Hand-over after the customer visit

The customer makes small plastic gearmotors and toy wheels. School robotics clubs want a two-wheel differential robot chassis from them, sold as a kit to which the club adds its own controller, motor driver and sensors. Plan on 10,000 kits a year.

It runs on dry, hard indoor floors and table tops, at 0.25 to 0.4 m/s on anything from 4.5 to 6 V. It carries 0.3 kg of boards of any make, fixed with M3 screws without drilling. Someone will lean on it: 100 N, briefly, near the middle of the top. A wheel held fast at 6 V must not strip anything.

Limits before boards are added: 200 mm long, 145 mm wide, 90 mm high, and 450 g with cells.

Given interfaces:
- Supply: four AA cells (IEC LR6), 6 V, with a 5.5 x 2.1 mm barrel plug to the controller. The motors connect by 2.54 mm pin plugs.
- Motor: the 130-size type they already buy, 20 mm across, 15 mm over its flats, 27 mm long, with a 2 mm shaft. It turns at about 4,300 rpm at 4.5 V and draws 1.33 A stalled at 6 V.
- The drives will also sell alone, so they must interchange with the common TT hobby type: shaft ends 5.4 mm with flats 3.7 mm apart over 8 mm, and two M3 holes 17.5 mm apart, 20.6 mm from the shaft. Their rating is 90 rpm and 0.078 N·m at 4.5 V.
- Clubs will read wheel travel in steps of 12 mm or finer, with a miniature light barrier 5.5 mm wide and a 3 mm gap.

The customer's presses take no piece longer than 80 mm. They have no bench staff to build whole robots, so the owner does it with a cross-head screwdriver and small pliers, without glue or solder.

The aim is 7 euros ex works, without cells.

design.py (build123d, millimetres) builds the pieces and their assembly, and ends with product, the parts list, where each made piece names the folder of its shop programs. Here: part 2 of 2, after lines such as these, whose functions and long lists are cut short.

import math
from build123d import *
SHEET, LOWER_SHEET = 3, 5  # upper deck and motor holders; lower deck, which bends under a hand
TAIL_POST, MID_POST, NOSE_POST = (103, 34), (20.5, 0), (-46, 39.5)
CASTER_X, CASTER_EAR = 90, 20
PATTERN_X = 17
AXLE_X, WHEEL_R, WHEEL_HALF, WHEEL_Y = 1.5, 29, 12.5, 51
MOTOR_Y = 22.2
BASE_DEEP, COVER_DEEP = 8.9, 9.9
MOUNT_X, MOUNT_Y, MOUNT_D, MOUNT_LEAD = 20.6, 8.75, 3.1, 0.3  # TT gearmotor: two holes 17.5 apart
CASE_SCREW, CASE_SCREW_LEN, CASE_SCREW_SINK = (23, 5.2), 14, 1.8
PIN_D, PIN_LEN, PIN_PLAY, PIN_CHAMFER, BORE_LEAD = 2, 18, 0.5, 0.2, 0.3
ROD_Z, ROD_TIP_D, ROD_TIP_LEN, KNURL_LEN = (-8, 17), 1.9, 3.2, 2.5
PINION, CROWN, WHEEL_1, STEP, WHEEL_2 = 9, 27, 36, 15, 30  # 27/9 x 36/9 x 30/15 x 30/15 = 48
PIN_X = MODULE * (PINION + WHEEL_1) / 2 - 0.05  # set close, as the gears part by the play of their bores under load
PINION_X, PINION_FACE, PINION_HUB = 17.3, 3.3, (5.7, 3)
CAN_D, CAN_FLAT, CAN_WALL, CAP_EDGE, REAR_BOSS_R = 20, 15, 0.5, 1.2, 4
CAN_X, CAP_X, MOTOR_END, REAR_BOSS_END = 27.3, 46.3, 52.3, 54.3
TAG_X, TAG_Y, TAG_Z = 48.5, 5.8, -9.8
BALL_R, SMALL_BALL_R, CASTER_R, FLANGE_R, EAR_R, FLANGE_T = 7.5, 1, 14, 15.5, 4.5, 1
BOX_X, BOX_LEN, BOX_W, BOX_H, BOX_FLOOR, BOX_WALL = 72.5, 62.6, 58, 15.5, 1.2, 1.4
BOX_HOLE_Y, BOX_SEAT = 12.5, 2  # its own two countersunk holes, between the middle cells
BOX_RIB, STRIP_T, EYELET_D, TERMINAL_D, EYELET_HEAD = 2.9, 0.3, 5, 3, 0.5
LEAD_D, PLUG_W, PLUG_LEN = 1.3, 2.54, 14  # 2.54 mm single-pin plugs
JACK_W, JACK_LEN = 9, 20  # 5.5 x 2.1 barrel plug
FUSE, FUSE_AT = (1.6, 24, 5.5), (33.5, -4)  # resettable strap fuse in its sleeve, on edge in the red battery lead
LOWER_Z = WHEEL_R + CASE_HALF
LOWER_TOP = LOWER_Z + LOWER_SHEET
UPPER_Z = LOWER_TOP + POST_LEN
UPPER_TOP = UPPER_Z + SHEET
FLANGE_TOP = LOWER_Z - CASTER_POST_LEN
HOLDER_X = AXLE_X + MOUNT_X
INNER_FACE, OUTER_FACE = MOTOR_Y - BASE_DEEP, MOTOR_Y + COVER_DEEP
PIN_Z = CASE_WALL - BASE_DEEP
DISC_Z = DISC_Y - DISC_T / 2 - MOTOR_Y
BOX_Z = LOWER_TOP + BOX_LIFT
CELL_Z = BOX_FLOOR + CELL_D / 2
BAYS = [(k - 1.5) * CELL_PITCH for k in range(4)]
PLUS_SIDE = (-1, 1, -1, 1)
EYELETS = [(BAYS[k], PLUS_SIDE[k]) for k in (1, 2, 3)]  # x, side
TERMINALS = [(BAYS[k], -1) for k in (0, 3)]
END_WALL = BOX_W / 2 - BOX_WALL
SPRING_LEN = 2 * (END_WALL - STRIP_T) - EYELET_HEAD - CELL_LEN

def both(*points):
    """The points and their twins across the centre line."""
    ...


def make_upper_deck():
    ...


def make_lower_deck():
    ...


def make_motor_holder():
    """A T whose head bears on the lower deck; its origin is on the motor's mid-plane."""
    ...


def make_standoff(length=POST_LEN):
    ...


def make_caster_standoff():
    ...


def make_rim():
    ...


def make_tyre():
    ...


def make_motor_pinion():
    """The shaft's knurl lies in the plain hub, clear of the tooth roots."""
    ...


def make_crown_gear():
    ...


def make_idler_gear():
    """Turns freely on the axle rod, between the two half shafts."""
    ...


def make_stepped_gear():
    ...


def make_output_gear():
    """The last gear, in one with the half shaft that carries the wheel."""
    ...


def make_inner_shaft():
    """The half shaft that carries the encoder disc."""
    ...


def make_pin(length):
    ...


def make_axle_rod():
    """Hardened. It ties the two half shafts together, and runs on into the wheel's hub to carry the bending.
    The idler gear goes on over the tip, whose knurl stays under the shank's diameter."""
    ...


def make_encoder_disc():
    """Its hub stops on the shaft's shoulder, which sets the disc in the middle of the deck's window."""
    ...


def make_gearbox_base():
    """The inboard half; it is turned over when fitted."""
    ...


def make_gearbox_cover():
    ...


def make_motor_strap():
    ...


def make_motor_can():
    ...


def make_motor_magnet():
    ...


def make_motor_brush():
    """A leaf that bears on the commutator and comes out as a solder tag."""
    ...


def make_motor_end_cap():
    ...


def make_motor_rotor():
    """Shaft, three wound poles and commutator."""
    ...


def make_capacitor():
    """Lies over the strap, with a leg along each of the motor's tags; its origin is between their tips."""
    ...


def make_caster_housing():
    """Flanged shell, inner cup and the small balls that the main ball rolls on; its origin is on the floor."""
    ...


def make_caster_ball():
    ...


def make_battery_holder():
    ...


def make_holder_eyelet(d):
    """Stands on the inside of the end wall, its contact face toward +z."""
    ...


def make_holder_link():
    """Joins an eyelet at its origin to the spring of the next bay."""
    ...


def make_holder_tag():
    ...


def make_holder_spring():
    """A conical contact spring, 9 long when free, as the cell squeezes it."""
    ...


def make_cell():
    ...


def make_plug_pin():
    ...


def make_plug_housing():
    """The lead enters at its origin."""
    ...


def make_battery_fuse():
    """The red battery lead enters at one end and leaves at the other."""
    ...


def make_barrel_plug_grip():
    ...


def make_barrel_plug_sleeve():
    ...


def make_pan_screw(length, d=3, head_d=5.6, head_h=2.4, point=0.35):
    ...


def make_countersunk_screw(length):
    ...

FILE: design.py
def make_nut(locking):
    """M3; a locking one has a nylon insert in its crown."""
    crown = [(2.6, 2.4), (2.6, 3.6), (2.2, 4), (1.5, 4)] if locking else [(1.5, 2.4)]
    with BuildPart() as nut:
        with BuildSketch(Plane.XZ):
            Polygon((1.5, 0), (2.7, 0), (3.3, 0.35), (3.3, 2.05), (2.7, 2.4), *crown)
        revolve(axis=Axis.Z)
        with BuildSketch():
            RegularPolygon(5.5 / 2, 6, major_radius=False)
        extrude(amount=4, mode=Mode.INTERSECT)
    return nut.part


if __name__ == "__main__":
    SIDES = (("left", -1), ("right", 1))
    UNITS = [Pos(AXLE_X, side * MOTOR_Y, WHEEL_R) * Rot(-side * 90, 0, 0) for _, side in SIDES]  # the two gearmotors
    WHEELS = [unit * Pos(0, 0, WHEEL_Y - MOTOR_Y) for unit in UNITS]
    MOUNTS = [unit * Pos(MOUNT_X, y) for unit in UNITS for y in (MOUNT_Y, -MOUNT_Y)]
    POSTS, EARS, BOX_SCREWS = both(TAIL_POST, MID_POST, NOSE_POST), both((CASTER_X, CASTER_EAR)), both((BOX_X, BOX_HOLE_Y))
    OVER = Rot(180, 0, 0)
    BOX = Pos(BOX_X, 0, BOX_Z)
    PLUGS = [(x, side * y, LOWER_TOP + PLUG_W / 2) for _, side in SIDES for x, y in ((8, 21), (8, 16))]  # red, black
    JACK = (75, 46, LOWER_TOP + JACK_W / 2)

    def on_wall(x, side, out=0.0):
        """A place on an end wall of the battery holder, with z along the cell and x toward the nose."""
        return BOX * Plane((x, side * (END_WALL - out), CELL_Z), x_dir=(-1, 0, 0), z_dir=(0, -side, 0)).location

    holder, standoff, caster_standoff, rim, tyre, disc = make_motor_holder(), make_standoff(), make_caster_standoff(), make_rim(), make_tyre(), make_encoder_disc()
    base, cover, strap, pinion = make_gearbox_base(), make_gearbox_cover(), make_motor_strap(), make_motor_pinion()
    crown, idler, stepped, output = make_crown_gear(), make_idler_gear(), make_stepped_gear(), make_output_gear()
    inner_shaft, axle_rod, gear_pin = make_inner_shaft(), make_axle_rod(), make_pin(PIN_LEN)
    can, magnet, end_cap, brush, rotor = make_motor_can(), make_motor_magnet(), make_motor_end_cap(), make_motor_brush(), make_motor_rotor()
    eyelet, terminal, capacitor = make_holder_eyelet(EYELET_D), make_holder_eyelet(TERMINAL_D), make_capacitor()
    link, tag, spring, cell = make_holder_link(), make_holder_tag(), make_holder_spring(), make_cell()
    short_screw, long_screw, box_screw = make_pan_screw(8), make_pan_screw(30), make_countersunk_screw(16)
    nut, plain_nut = make_nut(locking=True), make_nut(locking=False)
    case_screw, plug, plug_pin = make_pan_screw(CASE_SCREW_LEN, 2, 3.8, 1.66, 1.6), make_plug_housing(), make_plug_pin()

    assembly = Compound(children=[
        Pos(0, 0, LOWER_Z) * make_lower_deck(),  # Lower deck-1
        Pos(0, 0, UPPER_Z) * make_upper_deck(),  # Upper deck-1
        *[Pos(x, y, LOWER_TOP) * standoff for x, y in POSTS],  # Standoff
        *[Pos(x, y, FLANGE_TOP) * caster_standoff for x, y in EARS],  # Caster standoff
        *[Pos(x, y, UPPER_TOP) * short_screw for x, y in POSTS],  # Standoff screw
        *[Pos(x, y, LOWER_Z) * OVER * short_screw for x, y in POSTS],  # Standoff screw
        *[Pos(x, y, LOWER_TOP) * short_screw for x, y in EARS],  # Standoff screw
        *[Pos(x, y, FLANGE_TOP - FLANGE_T) * OVER * short_screw for x, y in EARS],  # Standoff screw
        *[Pos(HOLDER_X, side * y + SHEET / 2, WHEEL_R) * Rot(90, 0, 0) * holder for _, side in SIDES for y in (INNER_FACE - SHEET / 2, OUTER_FACE + SHEET / 2)],  # Motor holder
        *[mount * Pos(0, 0, COVER_DEEP + SHEET) * long_screw for mount in MOUNTS],  # Motor screw
        *[mount * Pos(0, 0, -BASE_DEEP - SHEET) * OVER * nut for mount in MOUNTS],  # Nut
        *[unit * OVER * base for unit in UNITS],  # Gearbox base
        *[unit * cover for unit in UNITS],  # Gearbox cover
        *[unit * Pos(x, y, COVER_DEEP - CASE_SCREW_SINK) * case_screw for unit in UNITS for x, y in both(CASE_SCREW)],  # Case screw
        *[unit * Pos(PIN_X, 0, PIN_Z) * gear_pin for unit in UNITS],  # Gear pin
        *[unit * Pos(PINION_X) * Rot(0, 90, 0) * pinion for unit in UNITS],  # Motor pinion
        *[unit * Pos(PIN_X) * crown for unit in UNITS],  # Crown gear
        *[unit * idler for unit in UNITS],  # Idler gear
        *[unit * Pos(PIN_X) * stepped for unit in UNITS],  # Stepped gear
        *[unit * output for unit in UNITS],  # Output gear
        *[unit * Pos(0, 0, ROD_Z[0]) * axle_rod for unit in UNITS],  # Axle rod
        *[unit * inner_shaft for unit in UNITS],  # Inner shaft
        *[unit * Pos(0, 0, DISC_Z) * disc for unit in UNITS],  # Encoder disc
        *[unit * can for unit in UNITS],  # Motor can
        *[unit * turn * magnet for unit in UNITS for turn in (Rot(), OVER)],  # Motor magnet
        *[unit * end_cap for unit in UNITS],  # Motor end cap
        *[unit * Pos(TAG_X) * Rot(0, 0, turn) * brush for unit in UNITS for turn in (0, 180)],  # Motor brush
        *[unit * rotor for unit in UNITS],  # Motor rotor
        *[unit * strap for unit in UNITS],  # Motor strap
        *[unit * Pos(TAG_X, 0, TAG_Z) * capacitor for unit in UNITS],  # Capacitor
        *[wheel * rim for wheel in WHEELS],  # Rim
        *[wheel * tyre for wheel in WHEELS],  # Tyre
        Pos(CASTER_X) * make_caster_housing(),  # Caster housing-1
        Pos(CASTER_X, 0, BALL_R) * make_caster_ball(),  # Caster ball-1
        BOX * make_battery_holder(),  # Battery holder-1
        *[on_wall(x, side) * eyelet for x, side in EYELETS],  # Holder eyelet
        *[on_wall(x, side) * link for x, side in EYELETS],  # Holder link
        *[on_wall(x, side) * terminal for x, side in TERMINALS],  # Holder terminal
        *[on_wall(x, side) * tag for x, side in TERMINALS],  # Holder tag
        *[on_wall(x, -side, STRIP_T) * spring for x, side in zip(BAYS, PLUS_SIDE)],  # Holder spring
        *[on_wall(x, -side, STRIP_T + SPRING_LEN) * cell for x, side in zip(BAYS, PLUS_SIDE)],  # Cell
        *[Pos(x, y, BOX_Z + BOX_SEAT) * box_screw for x, y in BOX_SCREWS],  # Holder screw
        *[Pos(x, y, LOWER_TOP) * plain_nut for x, y in BOX_SCREWS],  # Spacer nut
        *[Pos(x, y, LOWER_Z) * OVER * nut for x, y in BOX_SCREWS],  # Nut
        *[Pos(place) * plug for place in PLUGS],  # Plug housing
        *[Pos(place) * plug_pin for place in PLUGS],  # Plug pin
        Pos(JACK) * make_barrel_plug_grip(),  # Barrel plug grip-1
        Pos(JACK) * make_barrel_plug_sleeve(),  # Barrel plug sleeve-1
        Pos(*FUSE_AT, LOWER_TOP) * make_battery_fuse(),  # Battery fuse-1
    ])

    def made(folder, material, finish):
        return {"folder": folder, "material": material, "finish": finish}

    def bought(name, material, finish, grams):
        return {"bought": name, "material": material, "finish": finish, "grams": grams}

    def copies(name, *numbers):
        return [f"{name}-{n}" for n in numbers]

    def put(names, way, travel):
        """One step; way is where the copies come from."""
        return {"put": [names] if isinstance(names, str) else names, "from": list(way), "travel": travel}

    def lead(colour, points):
        return {"d": LEAD_D, "finish": f"{colour} plastic", "through": [["frame", list(at), list(way)] for at, way in points]}

    UP, DOWN, AFT, AHEAD = (0, 0, 1), (0, 0, -1), (1, 0, 0), (-1, 0, 0)
    RED, YELLOW, WHITE, BLACK = "#d8142c plastic", "#f7d40e plastic", "#f1efe6 plastic", "black plastic"
    MOTOR = "130 brushed DC motor 4.5 V (6 V max), 0.25 A running, 1.33 A stalled at 6 V, 2 mm shaft knurled to 2.04"
    CASTER, BATTERY_BOX = "ball caster 15 mm, two-hole flange, 15 kg", "battery holder 4 x AA, 6 V"
    PIN_PLUG, BARREL_PLUG = "single-pin plug 2.54 mm, 3 A", "DC barrel plug 5.5 x 2.1, 5 A"
    bodies, joins, joints, couples, drives, order, cables = {"frame": []}, [], [], [], [], [], []

    for n, (name, side) in enumerate(SIDES, 1):
        out, inward, pair = (0, side, 0), (0, -side, 0), (2 * n - 1, 2 * n)
        one = lambda piece: f"{piece}-{n}"
        wheel = f"{name} wheel"
        bodies[wheel] = [one(p) for p in ("Output gear", "Axle rod", "Inner shaft", "Encoder disc", "Rim", "Tyre")]
        joins += [[one(a), one(b), "press"] for a, b in (("Axle rod", "Output gear"), ("Axle rod", "Inner shaft"), ("Rim", "Output gear"), ("Tyre", "Rim"),
                                                         ("Encoder disc", "Inner shaft"), ("Motor pinion", "Motor rotor"))]
        joins += [[one("Motor strap"), one(half), "snap"] for half in ("Gearbox base", "Gearbox cover")]  # under the hooks' barbs
        joins += [[one("Capacitor"), brush, "solder"] for brush in copies("Motor brush", *pair)]
        joints.append({"name": wheel, "type": "hinge", "on": "frame", "moves": wheel, "at": [AXLE_X, side * MOTOR_Y, WHEEL_R], "axis": [0, -1, 0]})
        drive, driver = wheel, "Output gear"
        for stage, pieces, x, axis, ratio in (("stepped gear", ["Stepped gear"], PIN_X, [0, -1, 0], -WHEEL_2 / STEP), ("idler gear", ["Idler gear"], 0, [0, -1, 0], -WHEEL_2 / STEP),
                                              ("crown gear", ["Crown gear"], PIN_X, [0, -1, 0], -WHEEL_1 / PINION), ("rotor", ["Motor pinion", "Motor rotor"], CAN_X, AFT, -side * CROWN / PINION)):
            stage = f"{name} {stage}"
            bodies[stage] = [one(p) for p in pieces]
            joints.append({"name": stage, "type": "hinge", "on": "frame", "moves": stage, "at": [AXLE_X + x, side * MOTOR_Y, WHEEL_R], "axis": axis})
            couples.append({"follows": stage, "drive": drive, "ratio": ratio, "between": [one(pieces[0]), one(driver)]})
            drive, driver = stage, pieces[0]
        drives.append({"joint": wheel, "by": [one("Motor can"), one("Motor rotor")], "rated": 0.078, "peak": 0.104, "speed": 540, "brake": False})
        order += [
            {"group": f"{name} motor", "steps": [
                {"put": [one("Motor can"), one("Motor rotor"), one("Motor end cap"), *copies("Motor magnet", *pair), *copies("Motor brush", *pair)]},
                put(one("Motor pinion"), AHEAD, 10)]},
            {"group": f"{name} gearmotor", "steps": [
                {"put": [one("Gearbox base")]}, put(one("Gear pin"), out, 25), put(one("Inner shaft"), out, 25), put(one("Axle rod"), out, 25),
                put(one("Crown gear"), out, 25), put(f"@{name} motor", out, 25), put(one("Idler gear"), out, 20), put(one("Stepped gear"), out, 20),
                put(one("Output gear"), out, 20), put(one("Gearbox cover"), out, 25), put(copies("Case screw", *pair), out, 20),
                put(one("Motor strap"), AFT, 35), put(one("Capacitor"), inward, 10), put(one("Encoder disc"), inward, 15)]},
            {"group": wheel, "steps": [{"put": [one("Rim")]}, put(one("Tyre"), out, 30)]}]
        # Each lead runs from its tag under the strap, which pinches it to the can for relief, then under the motor and up behind the tyre to a plug.
        tag_x, flat = AXLE_X + TAG_X, MOTOR_Y - (CAN_FLAT + LEAD_D) / 2
        routes = {
            "red": [((tag_x, flat, WHEEL_R - TAG_Y), (-1, 0, 1)), ((45.6, flat, 25.1), AHEAD), ((42.5, flat, 23.8), (-1, 0, -1)), ((41.2, flat, 20.7), DOWN),
                    ((41.3, 15.4, 17.5), (0.05, 1, -1)), ((42, 20.5, 16.1), (0.2, 1, 0.1)), ((46, 33, 25.5), (0.2, 0.5, 1)), ((45, 43, 35), (-0.4, 1, 0.3)),
                    ((40.6, 51, 41.5), (-0.3, 0.3, 1)), ((37.6, 51, 54.5), (-0.3, -0.1, 1)), ((33, 47, 65), (-0.5, -0.7, 0.5)), ((26, 30, 60.5), (-0.4, -0.7, -0.7)), ((14, 21, 47.1), (-1, 0, -0.2))],
            "black": [((tag_x, flat, WHEEL_R + TAG_Y), (-1, 0, -0.4)), ((42.5, flat, 30.5), (-1, 0, -0.9)), ((39.6, flat, 23.2), DOWN), ((40.4, 20.5, 17), (0.2, 1, 0)), ((44.5, 34, 24), (0.3, 0.7, 1)), ((46, 46, 32.5), (0, 1, 0.3)),
                      ((42.4, 56.5, 42.5), (-0.1, 0.1, 1)), ((42.4, 54.5, 51.5), (0, -0.6, 0.8)), ((41, 47, 56.5), (-0.25, -1, 0.4)), ((37, 35, 58.5), (-0.4, -1, 0)), ((27, 19, 52.5), (-0.8, -0.5, -0.5)), ((14, 16, 46.9), (-1, 0, -0.1))]}
        for (colour, route), place in zip(routes.items(), PLUGS[2 * n - 2:]):
            cables.append(lead(colour, [((x, side * y, z), (u, side * v, w)) for (x, y, z), (u, v, w) in route] + [(place, AHEAD)]))

    # The holder's leads leave at its front left corner, cross in front of it and lie along its right side, clear of the standoffs and the discs.
    # They are 140 long from the holder: the barrel plug is drawn out behind either tyre and reaches a board on the upper deck.
    floor, wall, lying = BOX_Z + BOX_FLOOR + LEAD_D / 2, STRIP_T + LEAD_D / 2 - END_WALL, LOWER_TOP + LEAD_D / 2
    inside = {"red": [((BOX_X + BAYS[0] - 2, wall, floor + 2.4), AHEAD), ((41, wall, floor + 2.4), AHEAD)],
              "black": [((BOX_X + BAYS[3], wall, floor + 2.4), (-1, 0, -0.3)), *[((x, wall, floor + 0.1), AHEAD) for x in (BOX_X + BAYS[2], BOX_X + BAYS[0], 41)]]}
    for colour, aside in (("red", 0.7), ("black", -0.7)):
        route = inside[colour] + [
            ((34.5 - aside, -20, floor + 1.2 + aside), (0, 1, -0.1)), *[((34.5 - aside, y, lying), (0, 1, 0)) for y in (FUSE_AT[1], FUSE_AT[1] + FUSE[1])], ((46, 32 + aside, lying), AFT),
            ((86, 32 + aside, lying), AFT), ((93 - aside, 39, lying + 1), (0, 1, 0.15)), ((86, JACK[1] - aside, JACK[2] - 1), (-1, 0, 0.15)), ((JACK[0], JACK[1] - aside, JACK[2]), AHEAD)]
        fuse = len(inside[colour]) + 2  # the red lead is parted here
        cables += [lead(colour, route[:fuse]), lead(colour, route[fuse:])] if colour == "red" else [lead(colour, route)]

    joins += [[cell, "Battery holder-1", "snap"] for cell in copies("Cell", 2, 3)]
    bodies["caster ball"] = ["Caster ball-1"]
    joints.append({"name": "caster", "type": "ball", "on": "frame", "moves": "caster ball", "at": [CASTER_X, 0, BALL_R], "axis": [0, -1, 0]})
    order.append({"put": ["Lower deck-1"]})
    for n, (name, side) in enumerate(SIDES, 1):
        out, pair = (0, side, 0), (2 * n - 1, 2 * n)
        order += [put(f"Motor holder-{pair[0]}", UP, 35), put(f"@{name} gearmotor", DOWN, 30), put(f"Motor holder-{pair[1]}", out, 25), put(copies("Motor screw", *pair), out, 35),
                  *[{"put": [nut], "path": [[0, -side * 6, 0], [0, 0, -30]]} for nut in copies("Nut", *pair[::-side])]]
    order += [put(f"@{name} wheel", (0, side, 0), 20) for name, side in SIDES]
    order += [
        put(copies("Caster standoff", 1, 2), DOWN, 10), put(copies("Standoff screw", 11, 12), UP, 10),
        put(["Caster housing-1", "Caster ball-1"], DOWN, 15), put(copies("Standoff screw", 13, 14), DOWN, 20),
        {"group": "battery box", "steps": [
            {"put": ["Battery holder-1", *copies("Holder eyelet", 1, 2, 3), *copies("Holder link", 1, 2, 3), *copies("Holder terminal", 1, 2), *copies("Holder tag", 1, 2), *copies("Holder spring", 1, 2, 3, 4)]},
            put(copies("Holder screw", 1, 2), UP, 30), put(copies("Spacer nut", 1, 2), DOWN, 15)]},
        put("@battery box", UP, 20), put(copies("Nut", 5, 6), DOWN, 10),
        put("Cell-1", (1, 0, 1), 25), put("Cell-4", (-1, 0, 1), 25), put(copies("Cell", 2, 3), UP, 20),
        put(copies("Standoff", 1, 2, 3, 4, 5), UP, 25), put(copies("Standoff screw", 6, 7, 8, 9, 10), DOWN, 10),
        *[put([f"Plug housing-{n}", f"Plug pin-{n}"], UP, 25) for n in (1, 2, 3, 4)], put("Battery fuse-1", UP, 25), put(["Barrel plug grip-1", "Barrel plug sleeve-1"], UP, 25),
        put("Upper deck-1", UP, 15), put(copies("Standoff screw", 1, 2, 3, 4, 5), UP, 10)]

    product = {
        "name": "Dagu DG007 two-wheel differential robot chassis",
        "yearly": 10000,
        "pieces": {
            "Upper deck": made("upper_deck", "acrylic", RED),
            "Lower deck": made("lower_deck", "acrylic", RED),
            "Motor holder": made("motor_holder", "acrylic", RED),
            "Standoff": made("standoff", "brass C360", "brass"),
            "Caster standoff": made("caster_standoff", "brass C360", "brass"),
            "Rim": made("rim", "ABS", YELLOW),
            "Tyre": made("tyre", "rubber NR", "black rubber"),
            "Gearbox base": made("gearbox_base", "ABS", YELLOW),
            "Gearbox cover": made("gearbox_cover", "ABS", YELLOW),
            "Motor pinion": made("motor_pinion", "acetal (POM)", WHITE),
            "Crown gear": made("crown_gear", "PA6", WHITE),
            "Idler gear": made("idler_gear", "acetal (POM)", WHITE),
            "Stepped gear": made("stepped_gear", "PA6", WHITE),
            "Output gear": made("output_gear", "acetal (POM)", WHITE),
            "Inner shaft": made("inner_shaft", "acetal (POM)", WHITE),
            "Axle rod": made("axle_rod", "alloy steel 42CrMo4", "blackened steel"),
            "Encoder disc": made("encoder_disc", "ABS", RED),
            "Motor strap": made("motor_strap", "TPU", "clear"),  # TPU stands for soft clear PVC
            "Motor can": bought(MOTOR, "steel", "zinc steel", 5.5),
            "Motor magnet": bought(MOTOR, "ferrite", "dark grey paint", 1.8),
            "Motor end cap": bought(MOTOR, "PA6", BLACK, 1.2),
            "Motor brush": bought(MOTOR, "phosphor bronze", "copper", 0.06),
            "Motor rotor": bought(MOTOR, "steel", "steel", 6.5),
            "Capacitor": bought("ceramic disc capacitor 100 nF 50 V", "copper", "#c8642d paint", 0.15),
            "Caster housing": bought(CASTER, "steel", "nickel", 22.5),
            "Caster ball": bought(CASTER, "steel", "chrome", 14),
            "Battery holder": bought(BATTERY_BOX, "PP", BLACK, 12),
            "Holder eyelet": bought(BATTERY_BOX, "brass", "nickel", 0.15),
            "Holder terminal": bought(BATTERY_BOX, "brass", "nickel", 0.1),
            "Holder link": bought(BATTERY_BOX, "steel", "nickel", 0.25),
            "Holder tag": bought(BATTERY_BOX, "steel", "nickel", 0.15),
            "Holder spring": bought(BATTERY_BOX, "spring steel", "nickel", 0.2),
            "Cell": {"bought": "CELL AA", "finish": BLACK, "grams": 23},  # the owner's, changed with the upper deck off
            "Plug housing": bought(PIN_PLUG, "PA6", BLACK, 0.1),
            "Plug pin": bought(PIN_PLUG, "brass", "nickel", 0.1),
            "Barrel plug grip": bought(BARREL_PLUG, "PVC", BLACK, 2),
            "Barrel plug sleeve": bought(BARREL_PLUG, "brass", "nickel", 1.2),
            "Battery fuse": bought("resettable strap fuse, holds 1.2 A, trips at 2.7 A, sleeved", "PVC", BLACK, 0.5),
            "Gear pin": {"bought": f"ISO2338 {PIN_D}x{PIN_LEN}"},
            "Case screw": {"bought": f"TAPPING 2x{CASE_SCREW_LEN}"},
            "Standoff screw": {"bought": "ISO7045 M3x8", "finish": "nickel"},
            "Motor screw": {"bought": "ISO7045 M3x30", "finish": "nickel"},
            "Holder screw": {"bought": "ISO10642 M3x16", "finish": "nickel"},  # ordered with a cross recess in place of the socket
            "Spacer nut": {"bought": "ISO4032 M3", "finish": "nickel"},
            "Nut": {"bought": "ISO10511 M3", "finish": "nickel"},
        },
        "bodies": bodies,
        "joins": joins,
        "joints": joints,
        "couples": couples,
        "drives": drives,
        "rolls": {"along": AHEAD, "wheels": [["left wheel", "Tyre-1"], ["right wheel", "Tyre-2"], ["caster.turn", "Caster ball-1"]]},
        "tools": [{"on": "Upper deck-1", "at": [PATTERN_X, 0, UPPER_TOP], "payload_kg": 0.3}],
        "carries": [{"on": ["Upper deck-1"], "newtons": 3}],
        # The kit has no controller, switch, motor fuse, brake or sensor: its leads end in the plugs for the owner's driver board, which closes the circuit.
        # Supply: 6 V, four AA cells in series, 0.5 A running and 2.7 A with both motors stalled; red and black 24 AWG leads (3.5 A) to the barrel plug (5 A).
        # A resettable fuse in the red one holds 1.2 A and trips at 2.7 A.
        # Left and right motor: 4.5 ohm, 0.25 A running, stalled 1 A at 4.5 V and 1.33 A at 6 V; each has a capacitor across its tags, and a red and a black
        # 24 AWG lead to a pin plug (3 A), for one H-bridge (1.5 A) of that board, which must also cut a stalled motor off.
        # The encoder discs are read by the owner's miniature light barriers, which reach down through the lower deck's windows.
        "cables": cables,
        "order": order,
        "show": [{"move": {"roll": 300}, "seconds": 2}, {"move": {"roll": -150}, "seconds": 2.5}, {"move": {"roll": 0}, "seconds": 1.5}],
        "spec": {"size": [174, 127, 76], "grams": 427, "volts": 6,  # 337 g for the kit and 90 g of cells, estimated from its parts
                 "loads": [{"on": "Upper deck-1", "newtons": 100, "way": DOWN, "at": [MID_POST[0], 0, UPPER_TOP]},  # a hand leans on it
                           *[{"joint": drive["joint"], "newton_metres": drive["peak"]} for drive in drives]]},
    }
